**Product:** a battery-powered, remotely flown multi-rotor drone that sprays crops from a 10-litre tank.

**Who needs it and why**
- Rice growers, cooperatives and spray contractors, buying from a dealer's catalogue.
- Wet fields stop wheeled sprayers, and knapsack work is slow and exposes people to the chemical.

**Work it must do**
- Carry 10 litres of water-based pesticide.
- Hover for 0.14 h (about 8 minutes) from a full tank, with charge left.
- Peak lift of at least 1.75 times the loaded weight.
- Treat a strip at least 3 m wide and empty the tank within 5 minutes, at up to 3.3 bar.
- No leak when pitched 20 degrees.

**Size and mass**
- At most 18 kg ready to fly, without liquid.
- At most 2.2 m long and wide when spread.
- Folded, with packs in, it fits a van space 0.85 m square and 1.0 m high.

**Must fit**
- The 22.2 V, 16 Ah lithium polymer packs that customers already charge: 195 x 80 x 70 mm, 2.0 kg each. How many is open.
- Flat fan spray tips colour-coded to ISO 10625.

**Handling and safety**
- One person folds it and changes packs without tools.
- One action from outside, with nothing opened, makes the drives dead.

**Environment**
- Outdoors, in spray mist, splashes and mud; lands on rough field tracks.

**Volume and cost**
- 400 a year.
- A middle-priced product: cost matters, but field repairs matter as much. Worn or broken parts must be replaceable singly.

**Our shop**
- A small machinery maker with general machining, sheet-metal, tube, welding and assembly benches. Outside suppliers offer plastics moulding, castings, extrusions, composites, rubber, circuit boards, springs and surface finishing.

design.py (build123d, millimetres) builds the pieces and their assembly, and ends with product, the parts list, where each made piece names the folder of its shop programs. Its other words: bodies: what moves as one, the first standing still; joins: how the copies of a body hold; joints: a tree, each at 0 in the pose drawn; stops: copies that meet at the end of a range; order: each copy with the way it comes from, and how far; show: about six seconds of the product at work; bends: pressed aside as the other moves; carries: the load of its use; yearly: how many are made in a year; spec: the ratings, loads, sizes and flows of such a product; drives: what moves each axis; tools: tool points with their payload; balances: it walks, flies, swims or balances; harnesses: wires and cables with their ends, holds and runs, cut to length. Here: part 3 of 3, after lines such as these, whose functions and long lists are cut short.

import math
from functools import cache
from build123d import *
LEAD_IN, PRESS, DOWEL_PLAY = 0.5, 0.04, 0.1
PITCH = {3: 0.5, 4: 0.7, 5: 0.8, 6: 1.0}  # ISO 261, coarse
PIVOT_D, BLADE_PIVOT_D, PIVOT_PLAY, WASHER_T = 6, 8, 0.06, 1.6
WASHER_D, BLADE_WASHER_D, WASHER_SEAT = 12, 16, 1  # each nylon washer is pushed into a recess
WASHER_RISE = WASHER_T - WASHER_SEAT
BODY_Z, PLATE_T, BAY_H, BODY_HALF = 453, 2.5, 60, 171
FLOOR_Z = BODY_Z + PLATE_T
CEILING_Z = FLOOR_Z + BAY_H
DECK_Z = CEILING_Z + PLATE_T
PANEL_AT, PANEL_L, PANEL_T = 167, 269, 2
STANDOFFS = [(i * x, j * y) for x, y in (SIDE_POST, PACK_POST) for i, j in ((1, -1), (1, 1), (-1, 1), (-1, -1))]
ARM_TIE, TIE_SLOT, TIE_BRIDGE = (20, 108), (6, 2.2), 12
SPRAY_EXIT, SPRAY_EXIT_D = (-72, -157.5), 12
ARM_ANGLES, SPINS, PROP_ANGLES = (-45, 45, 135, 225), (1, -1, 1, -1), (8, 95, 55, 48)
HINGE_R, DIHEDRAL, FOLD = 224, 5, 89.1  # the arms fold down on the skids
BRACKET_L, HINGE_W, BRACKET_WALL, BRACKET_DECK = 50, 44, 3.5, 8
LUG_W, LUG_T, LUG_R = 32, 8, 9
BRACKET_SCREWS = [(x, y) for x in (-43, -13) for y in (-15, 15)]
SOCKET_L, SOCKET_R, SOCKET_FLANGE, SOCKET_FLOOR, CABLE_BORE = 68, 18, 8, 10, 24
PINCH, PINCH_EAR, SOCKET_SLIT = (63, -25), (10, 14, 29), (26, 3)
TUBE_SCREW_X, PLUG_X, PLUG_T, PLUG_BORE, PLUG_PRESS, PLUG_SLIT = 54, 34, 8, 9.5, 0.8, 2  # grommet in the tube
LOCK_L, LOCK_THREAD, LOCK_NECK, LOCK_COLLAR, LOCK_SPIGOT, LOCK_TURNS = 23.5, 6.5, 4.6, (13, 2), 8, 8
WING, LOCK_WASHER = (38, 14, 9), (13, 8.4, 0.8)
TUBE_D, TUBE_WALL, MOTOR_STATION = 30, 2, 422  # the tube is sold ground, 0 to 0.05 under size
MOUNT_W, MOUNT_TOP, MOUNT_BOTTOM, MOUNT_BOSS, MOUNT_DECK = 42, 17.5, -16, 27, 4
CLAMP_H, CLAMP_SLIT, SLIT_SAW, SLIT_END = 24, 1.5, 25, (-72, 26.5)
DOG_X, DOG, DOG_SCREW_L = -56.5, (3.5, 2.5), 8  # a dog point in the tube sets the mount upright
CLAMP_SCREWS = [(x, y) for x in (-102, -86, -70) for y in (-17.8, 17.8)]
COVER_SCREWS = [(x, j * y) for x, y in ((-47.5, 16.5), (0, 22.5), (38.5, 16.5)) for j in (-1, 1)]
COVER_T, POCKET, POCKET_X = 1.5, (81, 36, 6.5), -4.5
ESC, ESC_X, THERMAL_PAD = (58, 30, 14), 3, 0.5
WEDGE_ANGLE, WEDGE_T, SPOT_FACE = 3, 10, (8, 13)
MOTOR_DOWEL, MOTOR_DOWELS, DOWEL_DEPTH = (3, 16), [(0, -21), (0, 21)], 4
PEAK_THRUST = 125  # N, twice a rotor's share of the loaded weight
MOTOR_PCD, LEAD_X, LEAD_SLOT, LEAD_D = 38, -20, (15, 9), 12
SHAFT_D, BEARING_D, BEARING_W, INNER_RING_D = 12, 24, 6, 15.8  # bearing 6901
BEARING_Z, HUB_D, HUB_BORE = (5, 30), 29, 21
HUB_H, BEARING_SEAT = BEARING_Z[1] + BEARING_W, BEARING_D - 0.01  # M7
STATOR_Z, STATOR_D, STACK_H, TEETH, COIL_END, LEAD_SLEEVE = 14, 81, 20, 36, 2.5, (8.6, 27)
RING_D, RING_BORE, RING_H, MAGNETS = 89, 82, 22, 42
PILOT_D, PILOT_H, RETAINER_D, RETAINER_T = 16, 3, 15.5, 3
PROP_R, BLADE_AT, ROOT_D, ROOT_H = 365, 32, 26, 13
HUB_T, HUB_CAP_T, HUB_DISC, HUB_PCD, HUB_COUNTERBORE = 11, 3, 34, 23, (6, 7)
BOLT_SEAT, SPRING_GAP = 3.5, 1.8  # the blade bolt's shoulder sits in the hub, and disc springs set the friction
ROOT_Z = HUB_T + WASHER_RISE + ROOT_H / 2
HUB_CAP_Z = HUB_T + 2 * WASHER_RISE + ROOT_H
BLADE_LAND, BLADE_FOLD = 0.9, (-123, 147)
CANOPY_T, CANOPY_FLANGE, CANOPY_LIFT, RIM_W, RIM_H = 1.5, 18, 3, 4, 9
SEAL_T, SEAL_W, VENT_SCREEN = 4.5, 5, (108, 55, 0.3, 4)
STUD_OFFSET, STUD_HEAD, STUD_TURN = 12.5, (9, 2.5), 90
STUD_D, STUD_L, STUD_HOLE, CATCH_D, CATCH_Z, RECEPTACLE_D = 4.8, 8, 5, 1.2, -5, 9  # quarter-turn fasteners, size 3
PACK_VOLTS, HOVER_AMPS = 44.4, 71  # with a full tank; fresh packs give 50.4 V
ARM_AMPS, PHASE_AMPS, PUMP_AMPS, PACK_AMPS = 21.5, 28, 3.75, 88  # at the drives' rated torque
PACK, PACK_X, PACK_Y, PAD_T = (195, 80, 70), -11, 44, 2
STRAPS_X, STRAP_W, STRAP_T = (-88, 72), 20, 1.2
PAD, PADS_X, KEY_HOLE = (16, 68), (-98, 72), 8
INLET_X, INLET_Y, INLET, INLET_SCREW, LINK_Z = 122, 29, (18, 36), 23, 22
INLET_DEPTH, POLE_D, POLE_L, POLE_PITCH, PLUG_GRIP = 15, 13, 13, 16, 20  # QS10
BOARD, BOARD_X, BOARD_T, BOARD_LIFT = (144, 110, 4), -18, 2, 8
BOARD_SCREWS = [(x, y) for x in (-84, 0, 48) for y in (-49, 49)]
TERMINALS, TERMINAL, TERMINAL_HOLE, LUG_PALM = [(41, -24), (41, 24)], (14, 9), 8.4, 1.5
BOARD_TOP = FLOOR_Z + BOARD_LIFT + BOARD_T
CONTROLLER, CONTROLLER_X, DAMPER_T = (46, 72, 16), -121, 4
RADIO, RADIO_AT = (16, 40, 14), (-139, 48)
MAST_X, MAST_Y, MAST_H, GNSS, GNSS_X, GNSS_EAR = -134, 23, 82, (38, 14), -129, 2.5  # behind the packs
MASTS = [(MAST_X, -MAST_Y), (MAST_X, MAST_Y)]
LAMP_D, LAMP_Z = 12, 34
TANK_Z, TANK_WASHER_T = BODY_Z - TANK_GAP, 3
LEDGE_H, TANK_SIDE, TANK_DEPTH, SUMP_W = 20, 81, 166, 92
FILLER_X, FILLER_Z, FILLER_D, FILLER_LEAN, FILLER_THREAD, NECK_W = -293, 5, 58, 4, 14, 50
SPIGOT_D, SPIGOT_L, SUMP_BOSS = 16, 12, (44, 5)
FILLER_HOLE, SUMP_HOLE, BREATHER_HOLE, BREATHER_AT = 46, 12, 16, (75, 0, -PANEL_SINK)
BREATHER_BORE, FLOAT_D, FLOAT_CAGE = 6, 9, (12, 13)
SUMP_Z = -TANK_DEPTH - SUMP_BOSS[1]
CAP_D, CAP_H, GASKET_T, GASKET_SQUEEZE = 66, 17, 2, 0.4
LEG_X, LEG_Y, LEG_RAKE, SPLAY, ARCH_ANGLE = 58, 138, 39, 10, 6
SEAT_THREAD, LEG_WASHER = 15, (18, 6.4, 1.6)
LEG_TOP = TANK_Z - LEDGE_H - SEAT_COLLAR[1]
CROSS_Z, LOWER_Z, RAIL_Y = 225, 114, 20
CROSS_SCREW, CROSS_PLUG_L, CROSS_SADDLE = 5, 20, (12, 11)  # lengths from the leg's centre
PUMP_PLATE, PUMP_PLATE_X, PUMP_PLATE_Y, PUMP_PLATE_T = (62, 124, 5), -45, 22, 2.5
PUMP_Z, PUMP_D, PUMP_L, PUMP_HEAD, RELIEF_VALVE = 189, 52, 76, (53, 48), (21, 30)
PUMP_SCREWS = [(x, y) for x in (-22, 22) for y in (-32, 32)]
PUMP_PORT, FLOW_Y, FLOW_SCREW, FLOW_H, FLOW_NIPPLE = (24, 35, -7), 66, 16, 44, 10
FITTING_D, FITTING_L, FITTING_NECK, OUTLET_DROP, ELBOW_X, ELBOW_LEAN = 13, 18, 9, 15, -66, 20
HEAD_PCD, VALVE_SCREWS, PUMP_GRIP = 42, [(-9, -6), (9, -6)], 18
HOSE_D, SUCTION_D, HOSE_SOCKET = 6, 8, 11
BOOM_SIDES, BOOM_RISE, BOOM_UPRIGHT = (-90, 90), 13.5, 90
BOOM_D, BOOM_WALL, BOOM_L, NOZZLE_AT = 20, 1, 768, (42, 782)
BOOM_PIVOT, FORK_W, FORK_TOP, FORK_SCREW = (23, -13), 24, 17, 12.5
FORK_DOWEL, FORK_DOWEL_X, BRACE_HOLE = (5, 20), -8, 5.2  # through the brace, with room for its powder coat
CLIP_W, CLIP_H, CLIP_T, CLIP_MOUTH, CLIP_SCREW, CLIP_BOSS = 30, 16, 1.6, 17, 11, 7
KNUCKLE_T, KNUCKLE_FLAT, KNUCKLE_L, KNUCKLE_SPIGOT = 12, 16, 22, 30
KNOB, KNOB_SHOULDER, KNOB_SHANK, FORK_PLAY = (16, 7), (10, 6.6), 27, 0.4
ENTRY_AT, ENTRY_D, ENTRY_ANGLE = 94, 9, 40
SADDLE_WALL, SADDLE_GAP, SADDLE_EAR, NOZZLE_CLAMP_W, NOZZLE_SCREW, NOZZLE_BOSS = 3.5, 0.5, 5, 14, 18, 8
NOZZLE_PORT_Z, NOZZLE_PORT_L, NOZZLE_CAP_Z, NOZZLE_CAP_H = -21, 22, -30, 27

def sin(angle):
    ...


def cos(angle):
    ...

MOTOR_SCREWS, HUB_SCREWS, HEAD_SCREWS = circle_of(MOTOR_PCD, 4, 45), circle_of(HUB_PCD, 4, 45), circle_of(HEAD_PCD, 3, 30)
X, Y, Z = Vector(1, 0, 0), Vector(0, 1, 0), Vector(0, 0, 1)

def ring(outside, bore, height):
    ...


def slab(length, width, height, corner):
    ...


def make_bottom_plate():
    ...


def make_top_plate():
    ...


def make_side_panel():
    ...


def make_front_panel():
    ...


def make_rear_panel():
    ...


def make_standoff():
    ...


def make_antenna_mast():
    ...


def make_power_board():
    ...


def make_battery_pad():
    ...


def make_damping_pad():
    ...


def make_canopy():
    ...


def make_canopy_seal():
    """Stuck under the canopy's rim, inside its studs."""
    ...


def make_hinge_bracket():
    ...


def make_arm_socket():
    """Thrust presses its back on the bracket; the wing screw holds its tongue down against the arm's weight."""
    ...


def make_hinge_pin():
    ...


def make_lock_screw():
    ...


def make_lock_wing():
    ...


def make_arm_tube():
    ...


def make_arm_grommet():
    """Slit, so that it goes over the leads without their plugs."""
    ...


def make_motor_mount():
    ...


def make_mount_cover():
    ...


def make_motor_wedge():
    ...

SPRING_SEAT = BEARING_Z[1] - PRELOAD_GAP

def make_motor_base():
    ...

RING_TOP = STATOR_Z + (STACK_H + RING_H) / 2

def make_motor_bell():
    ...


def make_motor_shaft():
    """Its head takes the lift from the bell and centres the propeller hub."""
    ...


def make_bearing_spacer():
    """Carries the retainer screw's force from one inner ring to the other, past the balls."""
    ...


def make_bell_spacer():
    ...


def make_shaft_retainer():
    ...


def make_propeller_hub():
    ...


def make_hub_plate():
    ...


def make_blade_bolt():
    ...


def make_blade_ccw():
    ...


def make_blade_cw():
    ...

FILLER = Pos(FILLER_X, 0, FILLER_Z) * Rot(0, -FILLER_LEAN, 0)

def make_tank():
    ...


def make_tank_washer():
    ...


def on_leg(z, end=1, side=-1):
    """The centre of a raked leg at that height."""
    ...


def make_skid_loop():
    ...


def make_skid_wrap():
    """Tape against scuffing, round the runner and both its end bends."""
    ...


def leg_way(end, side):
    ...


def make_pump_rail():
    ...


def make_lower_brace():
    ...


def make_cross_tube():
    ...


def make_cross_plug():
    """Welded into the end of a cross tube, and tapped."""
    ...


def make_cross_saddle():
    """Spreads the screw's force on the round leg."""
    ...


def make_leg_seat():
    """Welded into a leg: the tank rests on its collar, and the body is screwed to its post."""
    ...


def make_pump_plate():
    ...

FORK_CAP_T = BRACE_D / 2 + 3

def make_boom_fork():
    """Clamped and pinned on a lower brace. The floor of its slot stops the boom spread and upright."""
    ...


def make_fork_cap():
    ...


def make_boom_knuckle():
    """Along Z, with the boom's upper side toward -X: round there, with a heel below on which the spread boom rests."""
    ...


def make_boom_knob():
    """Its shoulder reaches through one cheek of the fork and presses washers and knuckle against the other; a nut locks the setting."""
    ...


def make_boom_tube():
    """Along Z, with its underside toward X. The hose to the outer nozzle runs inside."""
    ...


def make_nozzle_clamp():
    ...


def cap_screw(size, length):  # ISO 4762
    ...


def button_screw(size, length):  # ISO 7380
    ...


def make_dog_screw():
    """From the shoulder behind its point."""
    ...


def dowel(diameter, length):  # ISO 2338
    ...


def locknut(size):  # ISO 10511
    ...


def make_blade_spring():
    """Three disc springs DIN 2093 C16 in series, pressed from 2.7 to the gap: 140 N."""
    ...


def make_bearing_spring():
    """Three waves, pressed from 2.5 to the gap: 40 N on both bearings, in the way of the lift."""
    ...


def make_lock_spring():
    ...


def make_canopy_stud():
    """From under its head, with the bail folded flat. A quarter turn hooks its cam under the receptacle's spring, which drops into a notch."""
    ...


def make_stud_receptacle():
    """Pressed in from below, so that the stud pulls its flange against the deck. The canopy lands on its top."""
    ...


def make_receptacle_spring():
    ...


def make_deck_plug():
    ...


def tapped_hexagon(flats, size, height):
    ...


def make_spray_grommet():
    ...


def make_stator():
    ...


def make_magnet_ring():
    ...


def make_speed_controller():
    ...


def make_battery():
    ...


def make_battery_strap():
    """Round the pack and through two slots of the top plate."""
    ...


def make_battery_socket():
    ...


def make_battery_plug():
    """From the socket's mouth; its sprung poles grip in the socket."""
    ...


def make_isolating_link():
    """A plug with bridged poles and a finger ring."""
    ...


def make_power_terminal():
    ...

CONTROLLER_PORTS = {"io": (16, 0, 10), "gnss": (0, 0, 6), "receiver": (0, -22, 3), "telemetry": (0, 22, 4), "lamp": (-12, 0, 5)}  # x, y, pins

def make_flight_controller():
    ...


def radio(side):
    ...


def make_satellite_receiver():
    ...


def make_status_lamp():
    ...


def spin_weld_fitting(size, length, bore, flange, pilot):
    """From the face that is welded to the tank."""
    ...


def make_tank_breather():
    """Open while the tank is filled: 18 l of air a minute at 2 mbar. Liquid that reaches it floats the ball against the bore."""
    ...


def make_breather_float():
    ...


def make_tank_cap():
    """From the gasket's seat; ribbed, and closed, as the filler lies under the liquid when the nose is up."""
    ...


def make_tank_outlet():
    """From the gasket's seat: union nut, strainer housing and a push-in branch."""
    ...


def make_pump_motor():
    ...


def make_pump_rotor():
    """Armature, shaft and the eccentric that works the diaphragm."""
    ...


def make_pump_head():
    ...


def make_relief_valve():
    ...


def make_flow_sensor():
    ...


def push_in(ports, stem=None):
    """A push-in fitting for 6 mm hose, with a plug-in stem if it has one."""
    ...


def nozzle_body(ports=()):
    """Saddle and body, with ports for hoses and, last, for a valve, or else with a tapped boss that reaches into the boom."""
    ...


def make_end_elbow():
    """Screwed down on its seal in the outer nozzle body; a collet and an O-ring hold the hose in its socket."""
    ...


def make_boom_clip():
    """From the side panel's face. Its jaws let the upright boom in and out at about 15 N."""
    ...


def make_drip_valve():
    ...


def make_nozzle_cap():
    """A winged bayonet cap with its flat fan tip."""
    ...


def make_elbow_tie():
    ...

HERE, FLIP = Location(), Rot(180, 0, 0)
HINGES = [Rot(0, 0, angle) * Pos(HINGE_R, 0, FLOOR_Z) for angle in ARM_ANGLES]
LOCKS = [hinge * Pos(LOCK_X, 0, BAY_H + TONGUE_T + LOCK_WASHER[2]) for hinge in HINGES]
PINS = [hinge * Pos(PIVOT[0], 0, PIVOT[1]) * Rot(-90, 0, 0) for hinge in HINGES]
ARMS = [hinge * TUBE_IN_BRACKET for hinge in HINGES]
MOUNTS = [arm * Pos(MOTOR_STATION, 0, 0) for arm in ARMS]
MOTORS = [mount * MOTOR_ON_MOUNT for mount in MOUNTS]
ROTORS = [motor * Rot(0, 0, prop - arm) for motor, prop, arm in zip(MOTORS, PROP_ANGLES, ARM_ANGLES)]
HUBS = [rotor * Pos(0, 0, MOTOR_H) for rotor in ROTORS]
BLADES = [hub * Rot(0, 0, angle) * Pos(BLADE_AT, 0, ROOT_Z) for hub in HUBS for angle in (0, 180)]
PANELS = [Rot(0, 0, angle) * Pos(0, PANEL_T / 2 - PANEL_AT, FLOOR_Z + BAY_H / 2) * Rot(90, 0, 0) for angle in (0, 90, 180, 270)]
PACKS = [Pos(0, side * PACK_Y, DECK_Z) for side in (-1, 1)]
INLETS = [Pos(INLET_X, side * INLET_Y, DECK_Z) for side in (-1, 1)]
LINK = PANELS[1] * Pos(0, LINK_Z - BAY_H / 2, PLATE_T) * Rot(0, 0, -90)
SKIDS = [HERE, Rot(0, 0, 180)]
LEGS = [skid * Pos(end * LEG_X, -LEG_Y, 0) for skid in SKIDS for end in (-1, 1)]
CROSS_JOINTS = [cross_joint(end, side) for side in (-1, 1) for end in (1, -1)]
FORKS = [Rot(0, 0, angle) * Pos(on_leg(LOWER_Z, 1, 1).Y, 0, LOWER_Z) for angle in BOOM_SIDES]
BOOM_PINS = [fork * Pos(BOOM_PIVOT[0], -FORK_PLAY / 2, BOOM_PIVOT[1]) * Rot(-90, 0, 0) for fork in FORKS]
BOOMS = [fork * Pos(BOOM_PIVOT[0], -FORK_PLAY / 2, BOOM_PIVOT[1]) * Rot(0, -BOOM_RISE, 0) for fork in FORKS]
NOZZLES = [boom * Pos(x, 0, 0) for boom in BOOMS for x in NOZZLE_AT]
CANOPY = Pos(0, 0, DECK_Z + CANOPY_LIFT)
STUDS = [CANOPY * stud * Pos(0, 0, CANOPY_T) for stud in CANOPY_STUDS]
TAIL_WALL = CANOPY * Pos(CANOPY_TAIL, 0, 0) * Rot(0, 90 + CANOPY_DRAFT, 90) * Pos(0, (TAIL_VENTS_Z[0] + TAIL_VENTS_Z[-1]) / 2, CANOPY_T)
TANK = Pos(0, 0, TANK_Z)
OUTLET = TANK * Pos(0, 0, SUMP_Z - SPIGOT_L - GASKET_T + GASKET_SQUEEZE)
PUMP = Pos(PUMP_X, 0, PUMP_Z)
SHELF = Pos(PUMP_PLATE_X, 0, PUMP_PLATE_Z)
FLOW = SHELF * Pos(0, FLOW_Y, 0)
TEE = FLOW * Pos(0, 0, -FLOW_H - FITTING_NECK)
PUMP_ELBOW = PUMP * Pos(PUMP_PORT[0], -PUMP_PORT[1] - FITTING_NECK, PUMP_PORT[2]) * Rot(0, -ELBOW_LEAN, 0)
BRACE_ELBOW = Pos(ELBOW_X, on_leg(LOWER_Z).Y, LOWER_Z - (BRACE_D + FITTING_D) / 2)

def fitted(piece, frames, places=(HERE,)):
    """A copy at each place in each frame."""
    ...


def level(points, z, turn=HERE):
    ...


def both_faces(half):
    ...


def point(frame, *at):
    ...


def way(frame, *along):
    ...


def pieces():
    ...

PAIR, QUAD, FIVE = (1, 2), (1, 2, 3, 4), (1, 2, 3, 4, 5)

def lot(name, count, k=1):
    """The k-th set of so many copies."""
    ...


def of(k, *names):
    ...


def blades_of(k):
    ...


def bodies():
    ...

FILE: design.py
def joins():
    taped = [("Damping pad-1", "Bottom plate-1"), ("Flight controller-1", "Damping pad-1"), ("Vent membrane-1", "Canopy-1"), ("Canopy seal-1", "Canopy-1")]
    taped += [(copy, "Top plate-1") for copy in of(1, "Radio receiver", "Telemetry radio") + lot("Battery pad", 4)]
    taped += [of(k, *pair) for k in QUAD for pair in (("Thermal pad", "Mount cover"), ("Speed controller", "Thermal pad"))]
    taped += [of(k, "Skid wrap", "Skid loop") for k in PAIR]
    found = [[*pair, "glue"] for pair in taped]  # adhesive tape, which peels for service
    found += [[copy, "Tank-1", "weld"] for copy in of(1, "Filler neck", "Sump spigot", "Tank breather")]  # spin-welded
    found += [["Pump elbow-1", "Pump head-1", "press"], ["Hose tee-1", "Flow sensor-1", "press"]]  # push-in collets with O-rings
    found += [["Elbow tie-1", "Hose elbow-1", "tie"], ["Elbow tie-1", "Lower brace-1", "tie"], ["Spray grommet-1", "Bottom plate-1", "snap"]]
    found += [[copy, "Top plate-1", "press"] for copy in lot("Stud receptacle", 5)] + [[*of(k, "Stud retainer", "Canopy stud"), "press"] for k in FIVE]
    found += [[copy, "Top plate-1", "snap"] for copy in lot("Deck plug", 4)] + [[copy, "Power board-1", "solder"] for copy in lot("Power terminal", 2)]
    for k in QUAD:
        found += [[*of(k, a, b), how] for a, b, how in (
            ("Lock screw", "Lock wing", "press"), ("Arm socket", "Arm tube", "clamp"), ("Motor mount", "Arm tube", "clamp"), ("Arm grommet", "Arm tube", "press"),
            ("Stator", "Motor base", "glue"), ("Magnet ring", "Motor bell", "glue"), ("Motor shaft", "Motor bell", "press"))]
        found += [[f"Bearing outer ring-{2 * k - 1}", f"Motor base-{k}", "press"]] + [[pin, f"Motor wedge-{k}", "press"] for pin in lot("Motor dowel", 2, k)]
        spinning = ((of(k, "Retainer screw"), "Motor shaft"), (lot("Hub screw", 4, k), "Motor bell"), (lot("Blade bolt", 2, k), "Propeller hub"))
        found += [[copy, f"{held}-{k}", "glue"] for screws, held in spinning for copy in screws]  # removable threadlocker
    for k in PAIR:
        found += [[copy, f"Skid loop-{k}", "weld"] for copy in of(k, "Lower brace") + lot("Leg seat", 2, k)]  # TIG
        found += [[plug, tube, "weld"] for plug, tube in zip(lot("Cross plug", 2, k), lot("Cross tube", 2))]
        found += [[copy, f"Pump rail-{k}", "weld"] for copy in ["Pump plate-1", *lot("Cross tube", 2)]]
        found += [[*of(k, "Fork cap", "Lower brace"), "clamp"], [*of(k, "Boom knuckle", "Boom tube"), "glue"], [*of(k, "Fork dowel", "Boom fork"), "press"]]
        found += [[*of(k, "Battery plug", "Battery socket"), "press"]]  # sprung contacts
        found += [[*of(k, "Yellow nozzle", "Inner nozzle body"), "press"], [*of(k, "Green nozzle", "Outer nozzle body"), "press"]]  # bayonets on gaskets
        found += [[clamp, f"Boom tube-{k}", "clamp"] for clamp in lot("Nozzle clamp", 2, k) + of(k, "Inner nozzle body", "Outer nozzle body")]
        found += [[strap, held, "tie"] for strap in lot("Battery strap", 2, k) for held in (f"Battery-{k}", "Top plate-1")]  # hook and loop
    return found


def parked(k):
    """The turn that lays a propeller across its arm, for folding."""
    return (ARM_ANGLES[k - 1] - PROP_ANGLES[k - 1]) % 180 - 90


def blades_in(angle):
    """Both blades of each parked propeller swung toward the body."""
    return {f"blade fold {k}{letter}": side * spin * angle * round(sin(prop - arm + parked(k)))
            for k, spin, prop, arm in zip(QUAD, SPINS, PROP_ANGLES, ARM_ANGLES) for letter, side in zip("ab", (1, -1))}


def hinge(name, on, moves, frame, sense=1, **more):
    return {"name": name, "type": "hinge", "on": on, "moves": moves, "at": point(frame, 0, 0, 0), "axis": way(frame, 0, 0, sense), **more}


def joints():
    found = [hinge("pump", "airframe", "pump rotor", PUMP * Rot(0, 90, 0)),
             hinge("isolate", "airframe", "link", LINK, type="slide", range=[0, 2 * POLE_L], comes_out=True, holds_by=["Isolating link-1", "Battery socket-3"]),
             hinge("canopy lift", "airframe", "canopy", STUDS[1], type="slide", range=[0, 120], comes_out=True, holds_by="hand",
                   after={f"canopy stud {k}": STUD_TURN for k in FIVE})]
    found += [hinge(f"canopy stud {k}", "canopy", f"stud {k}", STUDS[k - 1], range=[0, STUD_TURN], holds_by=of(k, "Receptacle spring", "Canopy stud")) for k in FIVE]
    for k in QUAD:
        found += [hinge(f"arm fold {k}", "airframe", f"arm {k}", PINS[k - 1], range=[0, FOLD], holds_by=of(k, "Lock screw", "Hinge bracket"),
                        after={f"arm lock {k}": 360 * LOCK_TURNS, f"rotor {k}": parked(k)}),
                  # Once out of the bracket, the wing screw is held up in the tongue by its spring and swings with the arm
                  hinge(f"arm lock {k}", "airframe", f"wing screw {k}", LOCKS[k - 1], type="screw", pitch=PITCH[6], range=[0, 360 * LOCK_TURNS], comes_out=True),
                  hinge(f"rotor {k}", f"arm {k}", f"propeller {k}", MOTORS[k - 1] * Pos(0, 0, STATOR_Z))]
        found += [hinge(f"blade fold {k}{letter}", f"propeller {k}", f"blade {k}{letter}", frame, SPINS[k - 1], range=list(BLADE_FOLD), holds_by=[washer, copy])
                  for letter, frame, copy, washer in zip("ab", BLADES[2 * k - 2:], blades_of(k), lot("Blade washer", 4, k)[::2])]
    for k in PAIR:
        found.append(hinge(f"boom fold {k}", "airframe", f"boom {k}", BOOM_PINS[k - 1], -1, range=[0, BOOM_UPRIGHT - BOOM_RISE],
                           holds_by=[f"Boom washer-{2 * k}", f"Boom fork-{k}"]))
    return found


def stops():
    found = [{"joint": "isolate", "at": 0, "between": ["Isolating link-1", "Battery socket-3"]},
             {"joint": "canopy lift", "at": 0, "between": ["Canopy-1", "Stud receptacle-2"]}]
    for k, skid in zip(QUAD, (1, 2, 2, 1)):
        found += [{"joint": f"arm fold {k}", "at": 0, "between": of(k, "Arm socket", "Hinge bracket")},
                  {"joint": f"arm fold {k}", "at": FOLD, "between": [f"Mount cover-{k}", f"Skid wrap-{skid}"]}]
    for k in PAIR:
        found += [{"joint": f"boom fold {k}", "at": angle, "between": of(k, "Boom knuckle", "Boom fork")} for angle in (0, BOOM_UPRIGHT - BOOM_RISE)]
    return found


# ---------------------------------------------------------------- order of assembly

def put(copies, along=None, travel=30, frame=HERE):
    step = {"put": [copies] if isinstance(copies, str) else copies}
    return step if along is None else {**step, "from": way(frame, *along), "travel": travel}


def group(name, *steps):
    return {"group": name, "steps": list(steps)}


def skid_steps(k):
    skid = SKIDS[k - 1]
    return [put(f"Skid loop-{k}"), {"put": of(k, "Lower brace"), "path": [way(skid, 0, -25 * sin(SPLAY), -25 * cos(SPLAY)), way(skid, 0, -80, 0)]},
            put(lot("Leg seat", 2, k), Z)]


def arm_steps(k):
    motor, arm, (lower, upper) = MOTORS[k - 1], ARMS[k - 1], (of(n, "Bearing outer ring", "Bearing inner ring") for n in (2 * k - 1, 2 * k))
    return [
        group(f"bell {k}", put(f"Motor bell-{k}"), put(f"Motor shaft-{k}", Z, 50, motor), put(f"Magnet ring-{k}", -Z, 40, motor), put(f"Bell spacer-{k}", -Z, 40, motor)),
        group(f"motor {k}", put(f"Motor base-{k}"), put(lower, -Z, 20, motor), put(of(k, "Bearing spacer", "Bearing spring"), Z, 40, motor), put(upper, Z, 20, motor),
              put(f"Stator-{k}", Z, 40, motor), put(f"@bell {k}", Z, 50, motor), put(f"Shaft retainer-{k}", -Z, 20, motor), put(f"Retainer screw-{k}", -Z, 20, motor)),
        group(f"cover {k}", put(f"Mount cover-{k}"), put(f"Thermal pad-{k}", Z, 10, arm), put(f"Speed controller-{k}", Z, 10, arm)),
        group(f"wedge {k}", put(f"Motor wedge-{k}"), put(lot("Motor dowel", 2, k), Z, 20, motor)),
        group(f"arm {k}", put(f"Motor mount-{k}"), put(f"Arm tube-{k}", -X, 70, arm), put(f"Dog screw-{k}", Y, 20, arm), put(lot("Clamp screw", 6, k), Z, 40, arm),
              put(f"@wedge {k}", Z, 20, motor), put(f"@motor {k}", Z, 20, motor), put(lot("Motor screw", 4, k), -Z, 60, motor),
              put(f"@cover {k}", -Z, 30, arm), put(lot("Cover screw", 6, k), -Z, 20, arm),
              put(f"Arm grommet-{k}", -X, 40, arm), put(f"Arm socket-{k}", -X, 70, arm), put([f"Pinch screw-{k}", f"Tube screw-{2 * k - 1}"], Y, 40, arm),
              put(f"Tube screw-{2 * k}", -Y, 20, arm)),
        put(f"Hinge washer-{2 * k - 1}", Y, 10, arm), put(f"Hinge washer-{2 * k}", -Y, 10, arm), put(f"@arm {k}", X, 60, HINGES[k - 1]),
        put(f"Hinge pin-{k}", Y, 60, arm), put(f"Hinge nut-{k}", -Y, 20, arm),
        group(f"wing screw {k}", put(f"Lock screw-{k}"), put(f"Lock wing-{k}", Z)), put(f"Lock spring-{k}", Z), put(f"Lock washer-{k}", Z), put(f"@wing screw {k}", Z)]


def propeller_steps(k):
    """Blades paired by weight are stacked on their bolts, heads down; the propeller is balanced on its pilot, as the bell was on its shaft."""
    motor, washers, pair = MOTORS[k - 1], lot("Blade washer", 4, k), (2 * k - 1, 2 * k)
    return [*[group(f"blade bolt {n}", put(f"Blade bolt-{n}"), put(f"Blade spring-{n}", -Z, 40, motor)) for n in pair],
            group(f"hub {k}", put(f"Propeller hub-{k}"), put(washers[1::2], Z, 10, motor)),
            group(f"propeller {k}", put(f"Hub plate-{k}"), *[put(f"@blade bolt {n}", Z, 40, motor) for n in pair],
                  *[put(copies, -Z, 40, motor) for copies in (washers[::2], blades_of(k), f"@hub {k}")]),
            put(f"@propeller {k}", Z, 40, motor), put(lot("Hub screw", 4, k), Z, 40, motor)]


def boom_steps(k):
    fork, boom = FORKS[k - 1], BOOMS[k - 1]
    return [group(f"fork {k}", put(f"Boom fork-{k}"), put(f"Fork dowel-{k}", -X, 30, fork)),
            put(f"@fork {k}", X, 30, fork), put(f"Fork cap-{k}", -X, 30, fork), put(lot("Fork screw", 2, k), -X, 30, fork),
            group(f"outer nozzle {k}", put(f"Outer nozzle body-{k}"), put(f"End elbow-{k}", Z, 30, boom)),
            group(f"boom {k}", put(f"Boom tube-{k}"), put(f"Boom knuckle-{k}", -X, 40, boom),
                  put(f"Inner nozzle body-{k}", -Z, 30, boom), put(f"Drip valve-{k}", Y, 20, boom),
                  put(f"@outer nozzle {k}", X, 40, boom), put(lot("Nozzle clamp", 2, k), Z, 30, boom), put(lot("Nozzle screw", 4, k), Z, 30, boom),
                  put(of(k, "Yellow nozzle", "Green nozzle"), -Z, 30, boom), put(f"Boom washer-{2 * k - 1}", Y, 10, fork), put(f"Boom washer-{2 * k}", -Y, 10, fork)),
            put(f"@boom {k}", X, 40, fork), put(f"Boom knob-{k}", Y, 40, fork), put(f"Boom nut-{k}", -Y, 20, fork)]


def side_steps(k):
    panel = PANELS[2 * k - 2]
    return [group(f"side {k}", put(f"Side panel-{k}"), put(f"Boom clip-{k}", Z, 20, panel), put(lot("Clip screw", 2, k), -Z, 20, panel)), put(f"@side {k}", Z, 70)]


def order():
    steps = [
        *skid_steps(1),
        group("cradle", put("Cross tube-1"), put(lot("Pump rail", 2), -X), put("Cross tube-2", -X),
              put(lot("Cross plug", 2), -Y), put(lot("Cross plug", 2, 2), Y), put("Pump plate-1", -Z)),
        put("@cradle", Y), put(lot("Cross saddle", 2), -Y), put(lot("Cross screw", 2), -Y, 50),
        group("left skid", *skid_steps(2)), put("@left skid", Y, 60), put(lot("Cross saddle", 2, 2), Y), put(lot("Cross screw", 2, 2), Y, 50),
        {"put": lot("Skid wrap", 2), "in_place": "wound"},
        group("pump", put(of(1, "Pump motor", "Pump rotor")), put("Pump head-1", X), put(lot("Pump head screw", 3), X, 70),
              put("Relief valve-1", X), put(lot("Valve screw", 2), X)),
        put("@pump", -Z, 240), put(lot("Pump screw", 4), Z), put(lot("Pump nut", 4), -Z, 70),
        put("Pump elbow-1", -Y), put("Flow sensor-1", -Z), put(lot("Sensor screw", 2), Z), put("Hose tee-1", -Z),
        put("Hose elbow-1", -Z), {"put": ["Elbow tie-1"], "in_place": "tied"},
        group("tank", put("Tank-1"), put("Filler neck-1", Z, 30, FILLER), put("Sump spigot-1", -Z), put(of(1, "Tank breather", "Breather float"), Z),
              put("Outlet gasket-1", -Z), put("Tank outlet-1", -Z), put("Cap gasket-1", Z, 30, FILLER), put("Tank cap-1", Z, 30, FILLER)),
        put("@tank", Z, 230), put(lot("Tank washer", 4), Z),
        group("board", put("Power board-1"), put(lot("Power terminal", 2), Z)),
        # The arms are hung, plugged in and tied down on the bench, while both faces of the bottom plate are open.
        group("hull", put("Bottom plate-1"), put("Spray grommet-1", Z),
              put(lot("Hinge bracket", 4) + lot("Standoff", 8) + lot("Board spacer", 6), Z),
              put(lot("Bracket screw", 16) + lot("Standoff screw", 8) + lot("Board screw", 6), -Z),
              put("@board", Z, 70), put("Damping pad-1", Z, 70), put(lot("Board screw", 6, 2) + ["Flight controller-1"], Z, 70),
              *[step for k in QUAD for step in arm_steps(k)]),
        put("@hull", Z), put(lot("Leg washer", 4), Z, 70), put(lot("Leg screw", 4), Z, 80),
        *side_steps(1), *side_steps(2), put("Rear panel-1", Z, 70), put("Status lamp-1", -X), put("Lamp nut-1", X, 12),
        group("front", put("Front panel-1"), put("Battery socket-3", -X), put(lot("Socket screw", 2, 3), X)),
        group("deck", put("Top plate-1"), put(lot("Stud receptacle", 5) + lot("Receptacle spring", 5) + lot("Battery socket", 2), -Z),
              put(lot("Socket screw", 4) + lot("Battery pad", 4) + lot("Antenna mast", 2) + lot("Deck plug", 4) + of(1, "Radio receiver", "Telemetry radio"), Z),
              put(lot("Mast screw", 2), -Z), put("Satellite receiver-1", Z), put(lot("Mast screw", 2, 2), Z),
              {"put": lot("Battery strap", 4), "in_place": "threaded"}, put("@front", -Z)),
        put("@deck", Z, 100), put(lot("Terminal washer", 2), Z, 60), put(lot("Terminal screw", 2), Z, 60),
        put(lot("Bracket screw", 16, 2) + lot("Standoff screw", 8, 2), Z)]
    steps += [step for k in PAIR for step in boom_steps(k)] + [step for k in QUAD for step in propeller_steps(k)]
    steps += [put(lot("Battery", 2), X, 300), put(lot("Battery plug", 2) + lot("Stud retainer", 5), Z),
              group("canopy", put("Canopy-1"), put("Vent membrane-1", X, 10), put("Canopy seal-1", -Z)), put("@canopy", Z, 120)]
    steps += [{**put(f"Canopy stud-{k}", Z), "turn": {"at": point(stud, 0, 0, 0), "axis": list(Z), "angle": STUD_TURN}} for k, stud in zip(FIVE, STUDS)]
    return steps + [put("Isolating link-1", X)]


# ---------------------------------------------------------------- wiring and hoses
# 44.4 V, 50.4 V at most; 71 A in loaded hover, 88 A rated, 200 A for seconds: two 6S packs > QS10 sockets > 16 mm2 > terminals J1 and J2 of the power board.
#     The loop key in the front panel puts the packs in series. It goes in last, and pulling it makes all drives dead.
#     Each rotor: its 60 A fuse F11 to F14 > J11 to J14 (XT90, AWG10) > speed controller > three AWG12 phases; throttle from J21 to J24. No brakes, no encoders.
#     All four controllers are set alike: phases U and W are crossed at the controller's pads for the clockwise rotors.
# 12 V, 5 A: fuse F1 > converter U1 > fuse F3 > J3 > pump, switched by Q1. Regulator U3, limited to 0.1 A, makes the flow sensor's own 5 V from it > J4.
# 5 V, 3 A: fuse F2 > converter U2 > J5 > flight controller, which feeds both radios, the satellite receiver and the lamp.

ARM_LOOP, ARM_LEAD = 252, 368
CONTROLLER_TOP = FLOOR_Z + DAMPER_T + CONTROLLER[2]


def on_board(ref, **more):
    return {"board": "Power board-1", "ref": ref, **more}


def end(copy, by, frame, at, out, **more):
    return {"on": copy, "by": by, "at": point(frame, *at), "out": way(frame, *out), **more}


def tie(copy, frame, at, along):
    return {"tie": copy, "at": point(frame, *at), "along": way(frame, *along)}


def controller_port(name):
    x, y, pins = CONTROLLER_PORTS[name]
    return end("Flight controller-1", f"JST GH {pins}", HERE, (CONTROLLER_X + x, y, CONTROLLER_TOP), Z, row=[0, 1, 0])


def signal_wires(a, b, *nets, shift=0):
    colours = {"+5V": "red", "+5V_FLOW": "red", "GND": "black"}
    return [[net, f"{a}.{pin}", f"{b}.{pin + shift}", f"AWG28 silicone {colours.get(net, ('white', 'yellow', 'green', 'blue')[pin % 4])}", 0.3 if net in colours else 0.02]
            for pin, net in enumerate(nets, 1)]


def arm_harnesses(k):
    arm, mount, motor, bracket = ARMS[k - 1], MOUNTS[k - 1], MOTORS[k - 1], HINGES[k - 1]
    i, j = (math.copysign(1, v) for v in STANDOFFS[k - 1])
    hung = f"Hinge nut-{k}"
    z, esc_z, esc = FLOOR_Z + 6, MOUNT_BOTTOM + THERMAL_PAD, f"Speed controller-{k}"
    loop = [[i * x, j * y, z + rise] for x, y, rise in ((26, 134, 6), (52, 152, 14), (78, 130, 19), (98, 106, 22))]
    loop += [point(bracket, -40, 0, 30), point(bracket, -2, 0, 42)]
    phases = (("U", 1), ("V", 2), ("W", 3)) if SPINS[k - 1] > 0 else (("W>U", 3), ("V", 2), ("U>W", 1))
    return [
        {"name": f"Arm {k}", "after": f"@cover {k}",
         "ends": {"power": on_board(f"J1{k}", after=hung, keyed="by length"), "throttle": on_board(f"J2{k}", after=hung, keyed="by length"),
                  "esc": end(esc, "lead", mount, (ESC_X - ESC[0] / 2, 0, esc_z + 8), -X)},
         "holds": {"floor": {**tie("Bottom plate-1", HERE, (i * ARM_TIE[0], j * ARM_TIE[1], z), j * Y), "after": hung},
                   "grommet": {"by": f"Arm grommet-{k}", "at": point(arm, PLUG_X, 0, 0), "along": way(arm, *X)}},
         "runs": [["power", 36, "floor"], {"via": ["throttle", 61, "floor"], "cover": "twisted"},
                  {"via": ["floor", ARM_LOOP, *loop, "grommet", ARM_LEAD, "esc"], "cover": "braid"}],
         "wires": [["GND", "power.1", "esc.1", "AWG10 silicone black", ARM_AMPS], [f"ARM{k}", "power.2", "esc.2", "AWG10 silicone red", ARM_AMPS],
                   [f"M{k}", "throttle.1", "esc.3", "AWG26 silicone white", 0.01], ["GND", "throttle.2", "esc.4", "AWG26 silicone black", 0.01]]},
        {"name": f"Motor {k}", "after": f"@motor {k}",
         "ends": {"esc": end(esc, "solder", mount, (ESC_X + 22, 0, esc_z + ESC[2]), (-0.9, 0, 0.45), row=way(mount, *Y), pitch=7),
                  "motor": end(f"Stator-{k}", "lead", motor, (LEAD_X, 0, STATOR_Z - LEAD_SLEEVE[1]), -Z)},
         "runs": [["esc", 65, "motor"]],
         "wires": [[phase, f"esc.{pad}", f"motor.{pin}", f"AWG12 silicone {colour}", PHASE_AMPS]
                   for pin, ((phase, pad), colour) in enumerate(zip(phases, ("blue", "yellow", "orange")), 1)]}]


def pack_harnesses(k):
    """A socket's outer pole goes to the board, its inner one to the loop key; only the lugs are fitted in the body."""
    side, socket, inlet = (-1, 1)[k - 1], f"Battery socket-{k}", INLETS[k - 1]
    poles = list(zip((("VBAT", "MID"), ("LINK", "GND"))[k - 1], ("16 mm2 silicone red", "16 mm2 silicone black")))
    outer, inner = poles[::-side]

    def tail(copy, by, frame, pole):
        return end(copy, by, frame, (0, pole * POLE_PITCH / 2, -INLET_DEPTH), -Z)

    return [
        {"name": f"Pack lead {k}", "after": f"Battery plug-{k}",
         "ends": {"pack": end(f"Battery-{k}", "lead", PACKS[k - 1], (PACK_X + PACK[0] / 2, 0, 54), X, row=list(Y), pitch=POLE_PITCH),
                  "plug": end(f"Battery plug-{k}", "lead", inlet, (0, 0, 1 + PLUG_GRIP), Z, row=list(Y), pitch=POLE_PITCH)},
         "runs": [["pack", 62, "plug"]], "wires": [[net, f"pack.{pin}", f"plug.{pin}", size, PACK_AMPS] for pin, (net, size) in enumerate(poles, 1)]},
        {"name": f"Link {k}", "after": "@front",
         "ends": {"socket": tail(socket, "lead", inlet, -side), "key": tail("Battery socket-3", "solder", LINK, side)},
         "runs": [["socket", 50, "key"]], "wires": [[inner[0], "socket.1", "key.1", inner[1], PACK_AMPS]]},
        {"name": f"Inlet {k}", "after": "@deck",
         "ends": {"socket": tail(socket, "lead", inlet, side),
                  "lug": end(f"Power terminal-{k}", "ring M6", HERE, (*TERMINALS[k - 1], BOARD_TOP + TERMINAL[1]), X, row=list(Z))},
         "runs": [["socket", 105, "lug"]], "wires": [[outer[0], "socket.1", "lug.1", outer[1], PACK_AMPS]]}]

def avionics_harnesses():
    def link(name, port, after, length, far_end, *nets):
        return {"name": name, "after": after, "ends": {"fc": controller_port(port), "unit": far_end},
                "runs": [["fc", length, "unit"]], "wires": signal_wires("fc", "unit", *nets)}

    radio_x, radio_y = RADIO_AT[0] + RADIO[0] / 2, RADIO_AT[1] - RADIO[1] / 2 + 4
    return [link("Controller", "io", "Flight controller-1", 48, on_board("J5"), "+5V", "GND", "M3", "M2", "VSENSE", "M1", "M4", "SPRAY", "FLOW", "GND"),
            link("Lamp", "lamp", "Status lamp-1", 34, end("Status lamp-1", "lead", PANELS[3], (0, LAMP_Z - BAY_H / 2, PANEL_T - 10), -Z), "+5V", "R", "G", "B", "GND"),
            link("Satellite", "gnss", "@deck", 126, end("Satellite receiver-1", "lead", HERE, (CONTROLLER_X, 0, DECK_Z + MAST_H), -Z),
                 "+5V", "TX", "RX", "SCL", "SDA", "GND"),
            link("Receiver", "receiver", "@deck", 62, end("Radio receiver-1", "lead", HERE, (radio_x, -radio_y, DECK_Z + 10), X), "+5V", "SBUS", "GND"),
            link("Telemetry", "telemetry", "@deck", 62, end("Telemetry radio-1", "lead", HERE, (radio_x, radio_y, DECK_Z + 10), X), "+5V", "TX", "RX", "GND")]


def spray_harnesses():
    """Out through the bottom plate and down the right rear leg to a sealed plug pair, at which body and skid frame part."""
    z, x = FLOOR_Z + 3, on_leg(CROSS_Z, -1).X
    pair = {"by": "M12 5", "at": [x, -52, CROSS_Z + 15.5]}

    def wires(power, signal):
        return [["FEED", f"{power}.1", "plug.1", "AWG20 silicone red", PUMP_AMPS], ["PUMP", f"{power}.2", "plug.2", "AWG20 silicone black", PUMP_AMPS],
                *signal_wires(signal, "plug", "+5V_FLOW", "PULSE", "GND", shift=2)]

    return [
        {"name": "Spray", "after": "Leg screw-1",
         "ends": {"power": on_board("J3", fitted_in_place=True), "signal": on_board("J4", fitted_in_place=True),
                  "plug": {**pair, "out": list(-Y), "mates": "Pump.plug"}},
         "holds": {"floor": {"by": "tape", "on": "Bottom plate-1", "at": [SPRAY_EXIT[0], -98, z], "along": [0, -1, 0]},
                   "exit": {"by": "Spray grommet-1", "at": [*SPRAY_EXIT, BODY_Z + 1], "along": [0, 0, -1]},
                   "leg": tie("Skid loop-1", LEGS[0], (-5, -9.2, 352), -Z),
                   "rake": tie("Skid loop-1", HERE, on_leg(275, -1) + Vector(-8.1, -1.1, 6.5), -leg_way(-1, -1)),
                   "cross": tie("Cross tube-2", HERE, (x, -122, CROSS_Z + 9.4), Y)},
         "runs": [["power", 78, "floor"], ["signal", 80, "floor"], {"via": ["floor", 72, "exit", 104, "leg", 83, "rake", 75, "cross", 32, "plug"], "cover": "braid"}],
         "wires": wires("power", "signal")},
        {"name": "Pump", "after": "Hose tee-1",
         "ends": {"plug": {**pair, "out": list(Y), "mates": "Spray.plug"},
                  "pump": end("Pump motor-1", "lead", PUMP, (-PUMP_L, 10, 10), -X), "flow": end("Flow sensor-1", "lead", FLOW, (-FLOW_SCREW - 5, 0, -10), -X)},
         "holds": {"far": tie("Cross tube-2", HERE, (x, 34, CROSS_Z + 9.4), Y)},
         "runs": [{"via": ["plug", 48, "far", 95, "flow"], "cover": "braid"}, {"via": ["far", 92, "pump"], "cover": "braid"}],
         "wires": wires("pump", "flow")}]


def hose(name, after, a, b, run, d=HOSE_D, first_end=None):
    return {"name": name, "after": after, "ends": {"a": end(a[0], "fitting", *a[1:], **(first_end or {})), "b": end(b[0], "fitting", *b[1:])},
            "runs": [["a", *run, "b"]], "cables": [{"kind": f"white PU hose {d}x{d - 2}", "d": d, "from": "a", "to": "b"}]}


def hoses():
    """Tank > pump > flow sensor > tee > inner nozzles > outer nozzles."""
    def port(copy, frame, out):
        return copy, frame, out * FITTING_L, out

    def nozzle(copy, n, out):
        return copy, NOZZLES[n], out * NOZZLE_PORT_L + Z * NOZZLE_PORT_Z, out

    found = [
        hose("Suction hose", "@tank", port("Tank outlet-1", OUTLET * Pos(0, 0, -OUTLET_DROP), Y), ("Pump head-1", PUMP, PUMP_PORT, Y), [132], d=SUCTION_D),
        hose("Pressure hose", "@tank", port("Pump elbow-1", PUMP_ELBOW, Z), ("Flow sensor-1", FLOW, Z * FLOW_NIPPLE, Z), [208, [-8, -40, 245], [-36, 25, 270]]),
        hose("Right feed hose", "@tank", port("Hose tee-1", TEE, -X), port("Hose elbow-1", BRACE_ELBOW, -X), [297, [-102, 30, 168], [-104, -70, 158], [-106, -145, 112]]),
        hose("Right root hose", "Boom knob-1", port("Hose elbow-1", BRACE_ELBOW, -Y), nozzle("Inner nozzle body-1", 0, -Y), [92]),
        hose("Left feed hose", "Boom knob-2", port("Hose tee-1", TEE, X), nozzle("Inner nozzle body-2", 2, -Y), [278, [14, 110, 138], [26, 168, 88], [42, 220, 58]])]
    for k, boom in zip(PAIR, BOOMS):
        inside = [point(boom, x, 0, z) for x, z in ((ENTRY_AT, -BOOM_D / 2), (ENTRY_AT + 30, 0), (400, 0))]
        found.append(hose(f"Boom hose {k}", f"Drip valve-{k}", nozzle(f"Inner nozzle body-{k}", 2 * k - 2, X),
                          (f"End elbow-{k}", NOZZLES[2 * k - 1], -X * FITTING_L, -X), [707, *inside], first_end={"after": f"Green nozzle-{k}"}))
    return found


def harnesses():
    return [*(h for k in QUAD for h in arm_harnesses(k)), *(h for k in PAIR for h in pack_harnesses(k)), *avionics_harnesses(), *spray_harnesses(), *hoses()]


if __name__ == "__main__":
    nylon_washer = ring(WASHER_D, 6.4, WASHER_T)
    assembly = Compound(children=[
        *fitted(make_skid_loop(), SKIDS),  # Skid loop
        *fitted(make_skid_wrap(), SKIDS),  # Skid wrap
        *fitted(make_pump_rail(), SKIDS, [Pos(0, -RAIL_Y, CROSS_Z)]),  # Pump rail
        *fitted(make_lower_brace(), SKIDS, [Pos(0, on_leg(LOWER_Z).Y, LOWER_Z)]),  # Lower brace
        *fitted(make_cross_tube(), SKIDS, [Pos(on_leg(CROSS_Z).X, 0, CROSS_Z)]),  # Cross tube
        *fitted(make_cross_plug(), CROSS_JOINTS),  # Cross plug
        *fitted(make_cross_saddle(), CROSS_JOINTS),  # Cross saddle
        *fitted(button_screw(5, 30), CROSS_JOINTS, [Pos(0, 0, CROSS_SADDLE[1])]),  # Cross screw
        *fitted(make_leg_seat(), LEGS, [Pos(0, 0, LEG_TOP)]),  # Leg seat
        SHELF * make_pump_plate(),  # Pump plate-1
        TANK * make_tank(),  # Tank-1
        *fitted(make_tank_washer(), LEGS, [Pos(0, 0, BODY_Z - TANK_WASHER_T)]),  # Tank washer
        TANK * FILLER * Pos(0, 0, -FILLER_THREAD) * spin_weld_fitting(FILLER_D, FILLER_THREAD, FILLER_HOLE - 4, FILLER_D, FILLER_HOLE),  # Filler neck-1
        TANK * Pos(0, 0, SUMP_Z) * FLIP * spin_weld_fitting(SPIGOT_D, SPIGOT_L, SUCTION_D, 28, SUMP_HOLE),  # Sump spigot-1
        TANK * Pos(BREATHER_AT) * make_tank_breather(),  # Tank breather-1
        TANK * Pos(BREATHER_AT) * Pos(0, 0, FLOAT_D / 2 - FLOAT_CAGE[1]) * make_breather_float(),  # Breather float-1
        TANK * FILLER * Pos(0, 0, GASKET_T - GASKET_SQUEEZE) * make_tank_cap(),  # Tank cap-1
        TANK * FILLER * Pos(0, 0, -GASKET_SQUEEZE) * ring(FILLER_D, FILLER_D - 10, GASKET_T),  # Cap gasket-1
        OUTLET * make_tank_outlet(),  # Tank outlet-1
        OUTLET * ring(SPIGOT_D, SUCTION_D, GASKET_T),  # Outlet gasket-1
        Pos(0, 0, BODY_Z) * make_bottom_plate(),  # Bottom plate-1
        Pos(0, 0, CEILING_Z) * make_top_plate(),  # Top plate-1
        *fitted(make_deck_plug(), LEGS, [Pos(0, 0, DECK_Z)]),  # Deck plug
        *fitted(make_side_panel(), PANELS[::2]),  # Side panel
        *fitted(make_boom_clip(), PANELS[::2], [Pos(0, 0, PANEL_T)]),  # Boom clip
        *fitted(button_screw(3, 8), PANELS[::2], [Pos(x, 0, 0) * FLIP for x in (-CLIP_SCREW, CLIP_SCREW)]),  # Clip screw
        PANELS[1] * make_front_panel(),  # Front panel-1
        PANELS[3] * make_rear_panel(),  # Rear panel-1
        *fitted(button_screw(6, 16), LEGS, [Pos(0, 0, FLOOR_Z + LEG_WASHER[2])]),  # Leg screw
        *fitted(ring(*LEG_WASHER), LEGS, [Pos(0, 0, FLOOR_Z)]),  # Leg washer
        *fitted(make_standoff(), level(STANDOFFS, FLOOR_Z)),  # Standoff
        *fitted(button_screw(3, 8), level(STANDOFFS, BODY_Z, FLIP) + level(STANDOFFS, DECK_Z)),  # Standoff screw
        *fitted(make_hinge_bracket(), HINGES),  # Hinge bracket
        *fitted(button_screw(4, 10), HINGES, level(BRACKET_SCREWS, -PLATE_T, FLIP)),  # Bracket screw
        *fitted(button_screw(4, 10), HINGES, level(BRACKET_SCREWS, BAY_H + PLATE_T)),  # Bracket screw
        *fitted(make_hinge_pin(), PINS, [Pos(0, 0, HINGE_W / 2)]),  # Hinge pin
        *fitted(nylon_washer, PINS, both_faces(LUG_W / 2 - WASHER_SEAT)),  # Hinge washer
        *fitted(locknut(5), PINS, [Pos(0, 0, -HINGE_W / 2) * FLIP]),  # Hinge nut
        *fitted(make_lock_screw(), LOCKS),  # Lock screw
        *fitted(ring(*LOCK_WASHER), LOCKS, [FLIP]),  # Lock washer
        *fitted(make_lock_spring(), LOCKS, [FLIP]),  # Lock spring
        *fitted(make_lock_wing(), LOCKS, [Pos(0, 0, LOCK_COLLAR[1])]),  # Lock wing
        *fitted(make_arm_socket(), ARMS),  # Arm socket
        *fitted(cap_screw(3, 14), ARMS, [Pos(PINCH[0], PINCH_EAR[1] / 2, PINCH[1]) * Rot(-90, 0, 0)]),  # Pinch screw
        *fitted(button_screw(4, 10), [arm * Pos(TUBE_SCREW_X, 0, 0) * Rot(-90, 0, 0) for arm in ARMS], both_faces(HINGE_W / 2)),  # Tube screw
        *fitted(make_arm_tube(), ARMS, [Pos(SOCKET_FLOOR, 0, 0)]),  # Arm tube
        *fitted(make_arm_grommet(), ARMS, [Pos(PLUG_X - PLUG_T / 2, 0, 0) * Rot(0, 90, 0)]),  # Arm grommet
        *fitted(make_motor_mount(), MOUNTS),  # Motor mount
        *fitted(cap_screw(3, 20), MOUNTS, level(CLAMP_SCREWS, CLAMP_H / 2)),  # Clamp screw
        *fitted(make_dog_screw(), MOUNTS, [Pos(DOG_X, TUBE_D / 2, 0) * Rot(-90, 0, 0)]),  # Dog screw
        *fitted(make_mount_cover(), MOUNTS, [Pos(0, 0, MOUNT_BOTTOM - COVER_T)]),  # Mount cover
        *fitted(button_screw(3, 8), MOUNTS, level(COVER_SCREWS, MOUNT_BOTTOM - COVER_T, FLIP)),  # Cover screw
        *fitted(slab(*ESC[:2], THERMAL_PAD, 3), MOUNTS, [Pos(ESC_X, 0, MOUNT_BOTTOM)]),  # Thermal pad
        *fitted(make_speed_controller(), MOUNTS, [Pos(ESC_X, 0, MOUNT_BOTTOM + THERMAL_PAD)]),  # Speed controller
        *fitted(make_motor_wedge(), MOTORS),  # Motor wedge
        *fitted(dowel(*MOTOR_DOWEL), MOTORS, level(MOTOR_DOWELS, -(WEDGE_T + MOTOR_DOWEL[1]) / 2)),  # Motor dowel
        *fitted(cap_screw(4, 20), MOTORS, level(MOTOR_SCREWS, -SPOT_FACE[1], FLIP)),  # Motor screw
        *fitted(make_motor_base(), MOTORS),  # Motor base
        *fitted(make_stator(), MOTORS, [Pos(0, 0, STATOR_Z)]),  # Stator
        *fitted(ring(BEARING_D, INNER_RING_D + 0.6, BEARING_W), MOTORS, [Pos(0, 0, z) for z in BEARING_Z]),  # Bearing outer ring
        *fitted(ring(INNER_RING_D, SHAFT_D, BEARING_W), MOTORS, [Pos(0, 0, z) for z in BEARING_Z]),  # Bearing inner ring
        *fitted(make_bearing_spring(), MOTORS, [Pos(0, 0, SPRING_SEAT)]),  # Bearing spring
        *fitted(make_motor_bell(), ROTORS),  # Motor bell
        *fitted(make_magnet_ring(), ROTORS, [Pos(0, 0, RING_TOP - RING_H)]),  # Magnet ring
        *fitted(make_motor_shaft(), ROTORS),  # Motor shaft
        *fitted(make_bearing_spacer(), ROTORS, [Pos(0, 0, BEARING_Z[0] + BEARING_W)]),  # Bearing spacer
        *fitted(make_bell_spacer(), ROTORS, [Pos(0, 0, HUB_H)]),  # Bell spacer
        *fitted(make_shaft_retainer(), ROTORS, [Pos(0, 0, BEARING_Z[0] - RETAINER_T)]),  # Shaft retainer
        *fitted(button_screw(5, 12), ROTORS, [Pos(0, 0, BEARING_Z[0] - RETAINER_T) * FLIP]),  # Retainer screw
        *fitted(make_propeller_hub(), HUBS),  # Propeller hub
        *fitted(cap_screw(3, 10), HUBS, level(HUB_SCREWS, HUB_T - HUB_COUNTERBORE[1])),  # Hub screw
        *fitted(make_hub_plate(), HUBS, [Pos(0, 0, HUB_CAP_Z)]),  # Hub plate
        *fitted(make_blade_ccw(), BLADES[0:2] + BLADES[4:6]),  # Blade CCW
        *fitted(make_blade_cw(), BLADES[2:4] + BLADES[6:8]),  # Blade CW
        *fitted(ring(BLADE_WASHER_D, 8.4, WASHER_T), BLADES, [Pos(0, 0, z) for z in (ROOT_H / 2 - WASHER_SEAT, -ROOT_H / 2 - WASHER_T)]),  # Blade washer
        *fitted(make_blade_spring(), BLADES, [Pos(0, 0, HUB_CAP_Z + HUB_CAP_T - ROOT_Z)]),  # Blade spring
        *fitted(make_blade_bolt(), BLADES, [Pos(0, 0, HUB_CAP_Z + HUB_CAP_T + SPRING_GAP - ROOT_Z)]),  # Blade bolt
        Pos(0, 0, FLOOR_Z + BOARD_LIFT) * make_power_board(),  # Power board-1
        *fitted(tapped_hexagon(5.5, 3, BOARD_LIFT), level(BOARD_SCREWS, FLOOR_Z)),  # Board spacer
        *fitted(button_screw(3, 6), level(BOARD_SCREWS, BODY_Z, FLIP) + level(BOARD_SCREWS, BOARD_TOP)),  # Board screw
        *fitted(make_power_terminal(), level(TERMINALS, BOARD_TOP)),  # Power terminal
        *fitted(ring(12, 6.4, 0.5), level(TERMINALS, BOARD_TOP + TERMINAL[1] + LUG_PALM)),  # Terminal washer
        *fitted(button_screw(6, 10), level(TERMINALS, BOARD_TOP + TERMINAL[1] + LUG_PALM + 0.5)),  # Terminal screw
        Pos(CONTROLLER_X, 0, FLOOR_Z) * make_damping_pad(),  # Damping pad-1
        Pos(CONTROLLER_X, 0, FLOOR_Z + DAMPER_T) * make_flight_controller(),  # Flight controller-1
        Pos(RADIO_AT[0], -RADIO_AT[1], DECK_Z) * radio(-1),  # Radio receiver-1
        Pos(*RADIO_AT, DECK_Z) * radio(1),  # Telemetry radio-1
        *fitted(make_antenna_mast(), level(MASTS, DECK_Z)),  # Antenna mast
        *fitted(button_screw(3, 8), level(MASTS, CEILING_Z, FLIP) + level(MASTS, DECK_Z + MAST_H + GNSS_EAR)),  # Mast screw
        Pos(GNSS_X, 0, DECK_Z + MAST_H) * make_satellite_receiver(),  # Satellite receiver-1
        PANELS[3] * Pos(0, LAMP_Z - BAY_H / 2, PANEL_T) * make_status_lamp(),  # Status lamp-1
        PANELS[3] * Pos(0, LAMP_Z - BAY_H / 2, 0) * FLIP * tapped_hexagon(16, LAMP_D, 4),  # Lamp nut-1
        Pos(*SPRAY_EXIT, BODY_Z) * make_spray_grommet(),  # Spray grommet-1
        *fitted(make_battery(), PACKS, [Pos(PACK_X, 0, PAD_T)]),  # Battery
        *fitted(make_battery_pad(), PACKS, [Pos(x, 0, 0) for x in PADS_X]),  # Battery pad
        *fitted(make_battery_strap(), PACKS, [Pos(x, 0, 0) for x in STRAPS_X]),  # Battery strap
        *fitted(make_battery_socket(), INLETS + [LINK]),  # Battery socket
        *fitted(make_battery_plug(), INLETS, [Pos(0, 0, 1)]),  # Battery plug
        LINK * Pos(0, 0, 1) * make_isolating_link(),  # Isolating link-1
        *fitted(button_screw(3, 8), INLETS + [LINK * Pos(0, 0, PANEL_T - PLATE_T)], [Pos(0, y, 0) for y in (-INLET_SCREW, INLET_SCREW)]),  # Socket screw
        CANOPY * Pos(0, 0, -SEAL_T) * make_canopy_seal(),  # Canopy seal-1
        CANOPY * make_canopy(),  # Canopy-1
        TAIL_WALL * slab(*VENT_SCREEN),  # Vent membrane-1
        *fitted(make_stud_receptacle(), STUDS, [Pos(0, 0, -CANOPY_T - CANOPY_LIFT)]),  # Stud receptacle
        *fitted(make_receptacle_spring(), STUDS, [Pos(0, 0, CATCH_Z)]),  # Receptacle spring
        *fitted(make_canopy_stud(), STUDS),  # Canopy stud
        *fitted(ring(7, STUD_D - PRESS, 0.5), STUDS, [Pos(0, 0, -CANOPY_T - 1)]),  # Stud retainer
        PUMP * make_pump_motor(),  # Pump motor-1
        PUMP * make_pump_rotor(),  # Pump rotor-1
        PUMP * make_pump_head(),  # Pump head-1
        PUMP * make_relief_valve(),  # Relief valve-1
        *fitted(cap_screw(3, 25), [PUMP], [Pos(PUMP_GRIP, *at) * Rot(0, 90, 0) for at in HEAD_SCREWS]),  # Pump head screw
        *fitted(cap_screw(3, 25), [PUMP], [Pos(PUMP_HEAD[0] + PUMP_GRIP, *at) * Rot(0, 90, 0) for at in VALVE_SCREWS]),  # Valve screw
        *fitted(button_screw(4, 16), [SHELF], level(PUMP_SCREWS, PUMP_PLATE_T)),  # Pump screw
        *fitted(locknut(4), [SHELF], level(PUMP_SCREWS, -7, FLIP)),  # Pump nut
        PUMP_ELBOW * push_in([Z], Y),  # Pump elbow-1
        FLOW * make_flow_sensor(),  # Flow sensor-1
        *fitted(button_screw(3, 10), [FLOW], [Pos(x, 0, PUMP_PLATE_T) for x in (-FLOW_SCREW, FLOW_SCREW)]),  # Sensor screw
        TEE * push_in([X, -X], Z),  # Hose tee-1
        BRACE_ELBOW * push_in([-X, -Y]),  # Hose elbow-1
        Pos(ELBOW_X - 11, on_leg(LOWER_Z).Y, LOWER_Z) * make_elbow_tie(),  # Elbow tie-1
        *fitted(make_boom_fork(), FORKS),  # Boom fork
        *fitted(make_fork_cap(), FORKS),  # Fork cap
        *fitted(dowel(*FORK_DOWEL), FORKS, [Pos(FORK_DOWEL_X, 0, 0) * Rot(0, 90, 0)]),  # Fork dowel
        *fitted(cap_screw(4, 20), FORKS, [Pos(-FORK_CAP_T, 0, z) * Rot(0, -90, 0) for z in (-FORK_SCREW, FORK_SCREW)]),  # Fork screw
        *fitted(make_boom_knob(), BOOM_PINS, [Pos(0, 0, KNUCKLE_T / 2 + WASHER_RISE)]),  # Boom knob
        *fitted(locknut(6), BOOM_PINS, [Pos(0, 0, (FORK_PLAY - FORK_W) / 2) * FLIP]),  # Boom nut
        *fitted(nylon_washer, BOOM_PINS, both_faces(KNUCKLE_T / 2 - WASHER_SEAT)),  # Boom washer
        *fitted(make_boom_knuckle(), BOOMS, [Rot(0, 90, 0)]),  # Boom knuckle
        *fitted(make_boom_tube(), BOOMS, [Pos(KNUCKLE_L, 0, 0) * Rot(0, 90, 0)]),  # Boom tube
        *fitted(nozzle_body([-Y, X, Y]), NOZZLES[0::2]),  # Inner nozzle body
        *fitted(make_drip_valve(), NOZZLES[0::2], [Pos(0, NOZZLE_PORT_L, NOZZLE_PORT_Z) * Rot(-90, 0, 0)]),  # Drip valve
        *fitted(nozzle_body(), NOZZLES[1::2]),  # Outer nozzle body
        *fitted(make_end_elbow(), NOZZLES[1::2]),  # End elbow
        *fitted(make_nozzle_cap(), NOZZLES[0::2], [Pos(0, 0, NOZZLE_CAP_Z)]),  # Yellow nozzle
        *fitted(make_nozzle_cap(), NOZZLES[1::2], [Pos(0, 0, NOZZLE_CAP_Z)]),  # Green nozzle
        *fitted(make_nozzle_clamp(), NOZZLES),  # Nozzle clamp
        *fitted(cap_screw(3, 12), NOZZLES, [Pos(0, y, SADDLE_EAR) for y in (-NOZZLE_SCREW, NOZZLE_SCREW)]),  # Nozzle screw
    ])


product = {
    "name": "Crop spraying drone, four rotors, 10 litres",
    "yearly": 400,
    "pieces": pieces(),
    "bodies": bodies(),
    "joins": joins(),
    "joints": joints(),
    "stops": stops(),
    "bends": [of(k, "Boom clip", "Boom tube") for k in PAIR] + [of(k, "Receptacle spring", "Canopy stud") for k in FIVE],
    # 120 rpm/V gives 0.08 N m an ampere: 2.2 N m at 28 A, 4 N m at 50 A. A propeller lifts 63 N at 3250 rpm and 2 N m, 125 N at 4600 rpm and 4 N m.
    # The pump's peak is what the 5 A converter allows.
    "drives": [{"joint": f"rotor {k}", "by": of(k, "Stator", "Magnet ring"), "rated": 2.2, "peak": 4.0, "speed": 4600 * 6, "brake": False} for k in QUAD]
              + [{"joint": "pump", "by": of(1, "Pump motor", "Pump rotor"), "rated": 0.1, "peak": 0.13, "speed": 3000 * 6, "brake": False}],
    "tools": [{"on": "Tank-1", "at": [0, 0, TANK_Z - TANK_SIDE], "payload_kg": 10}],
    "balances": True,
    "harnesses": harnesses(),
    "order": order(),
    "show": [
        {"move": {**{f"arm lock {k}": 360 * LOCK_TURNS for k in QUAD}, **{f"rotor {k}": parked(k) for k in QUAD}}, "seconds": 0.5},
        {"move": {**{f"boom fold {k}": BOOM_UPRIGHT - BOOM_RISE for k in PAIR}, **blades_in(80)}, "seconds": 0.5},
        {"move": {f"arm fold {k}": 50 for k in QUAD}, "seconds": 0.6},
        {"move": {f"arm fold {k}": 0 for k in QUAD}, "seconds": 0.6},
        {"move": {**{f"arm lock {k}": 0 for k in QUAD}, **{f"boom fold {k}": 0 for k in PAIR}, **blades_in(0)}, "seconds": 0.8},
        {"move": {"pump": 1800, **{f"rotor {k}": 2160 * spin for k, spin in zip(QUAD, SPINS)}}, "seconds": 3.5, "steady": True},
    ],
    "carries": [{"on": ["Tank-1"], "newtons": 100}],
    # The bay under the deck is splash-proof only; its board is varnished and the speed controllers are potted.
    "spec": {
        "grams": 14500,
        "volts": PACK_VOLTS, "watts": round(PACK_VOLTS * HOVER_AMPS, -1), "run_hours": 0.14,
        "loads": [{"on": f"Motor mount-{k}", "newtons": PEAK_THRUST, "way": way(motor, *Z), "at": point(motor, 0, 0, -WEDGE_T)} for k, motor in zip(QUAD, MOTORS)],
        "flows": [{"of": "water", "bar": 0, "in": point(TANK * FILLER, 0, 0, -5), "out": point(OUTLET, 0, FITTING_L - 2, -OUTLET_DROP), "bore": 5},
                  *({"of": "water", "bar": 3.3, "in": point(PUMP, PUMP_PORT[0], 0, PUMP_PORT[2]), "out": point(nozzle, 0, 0, NOZZLE_CAP_Z - NOZZLE_CAP_H + 2), "bore": 3}
                    for nozzle in NOZZLES)],
    },
}
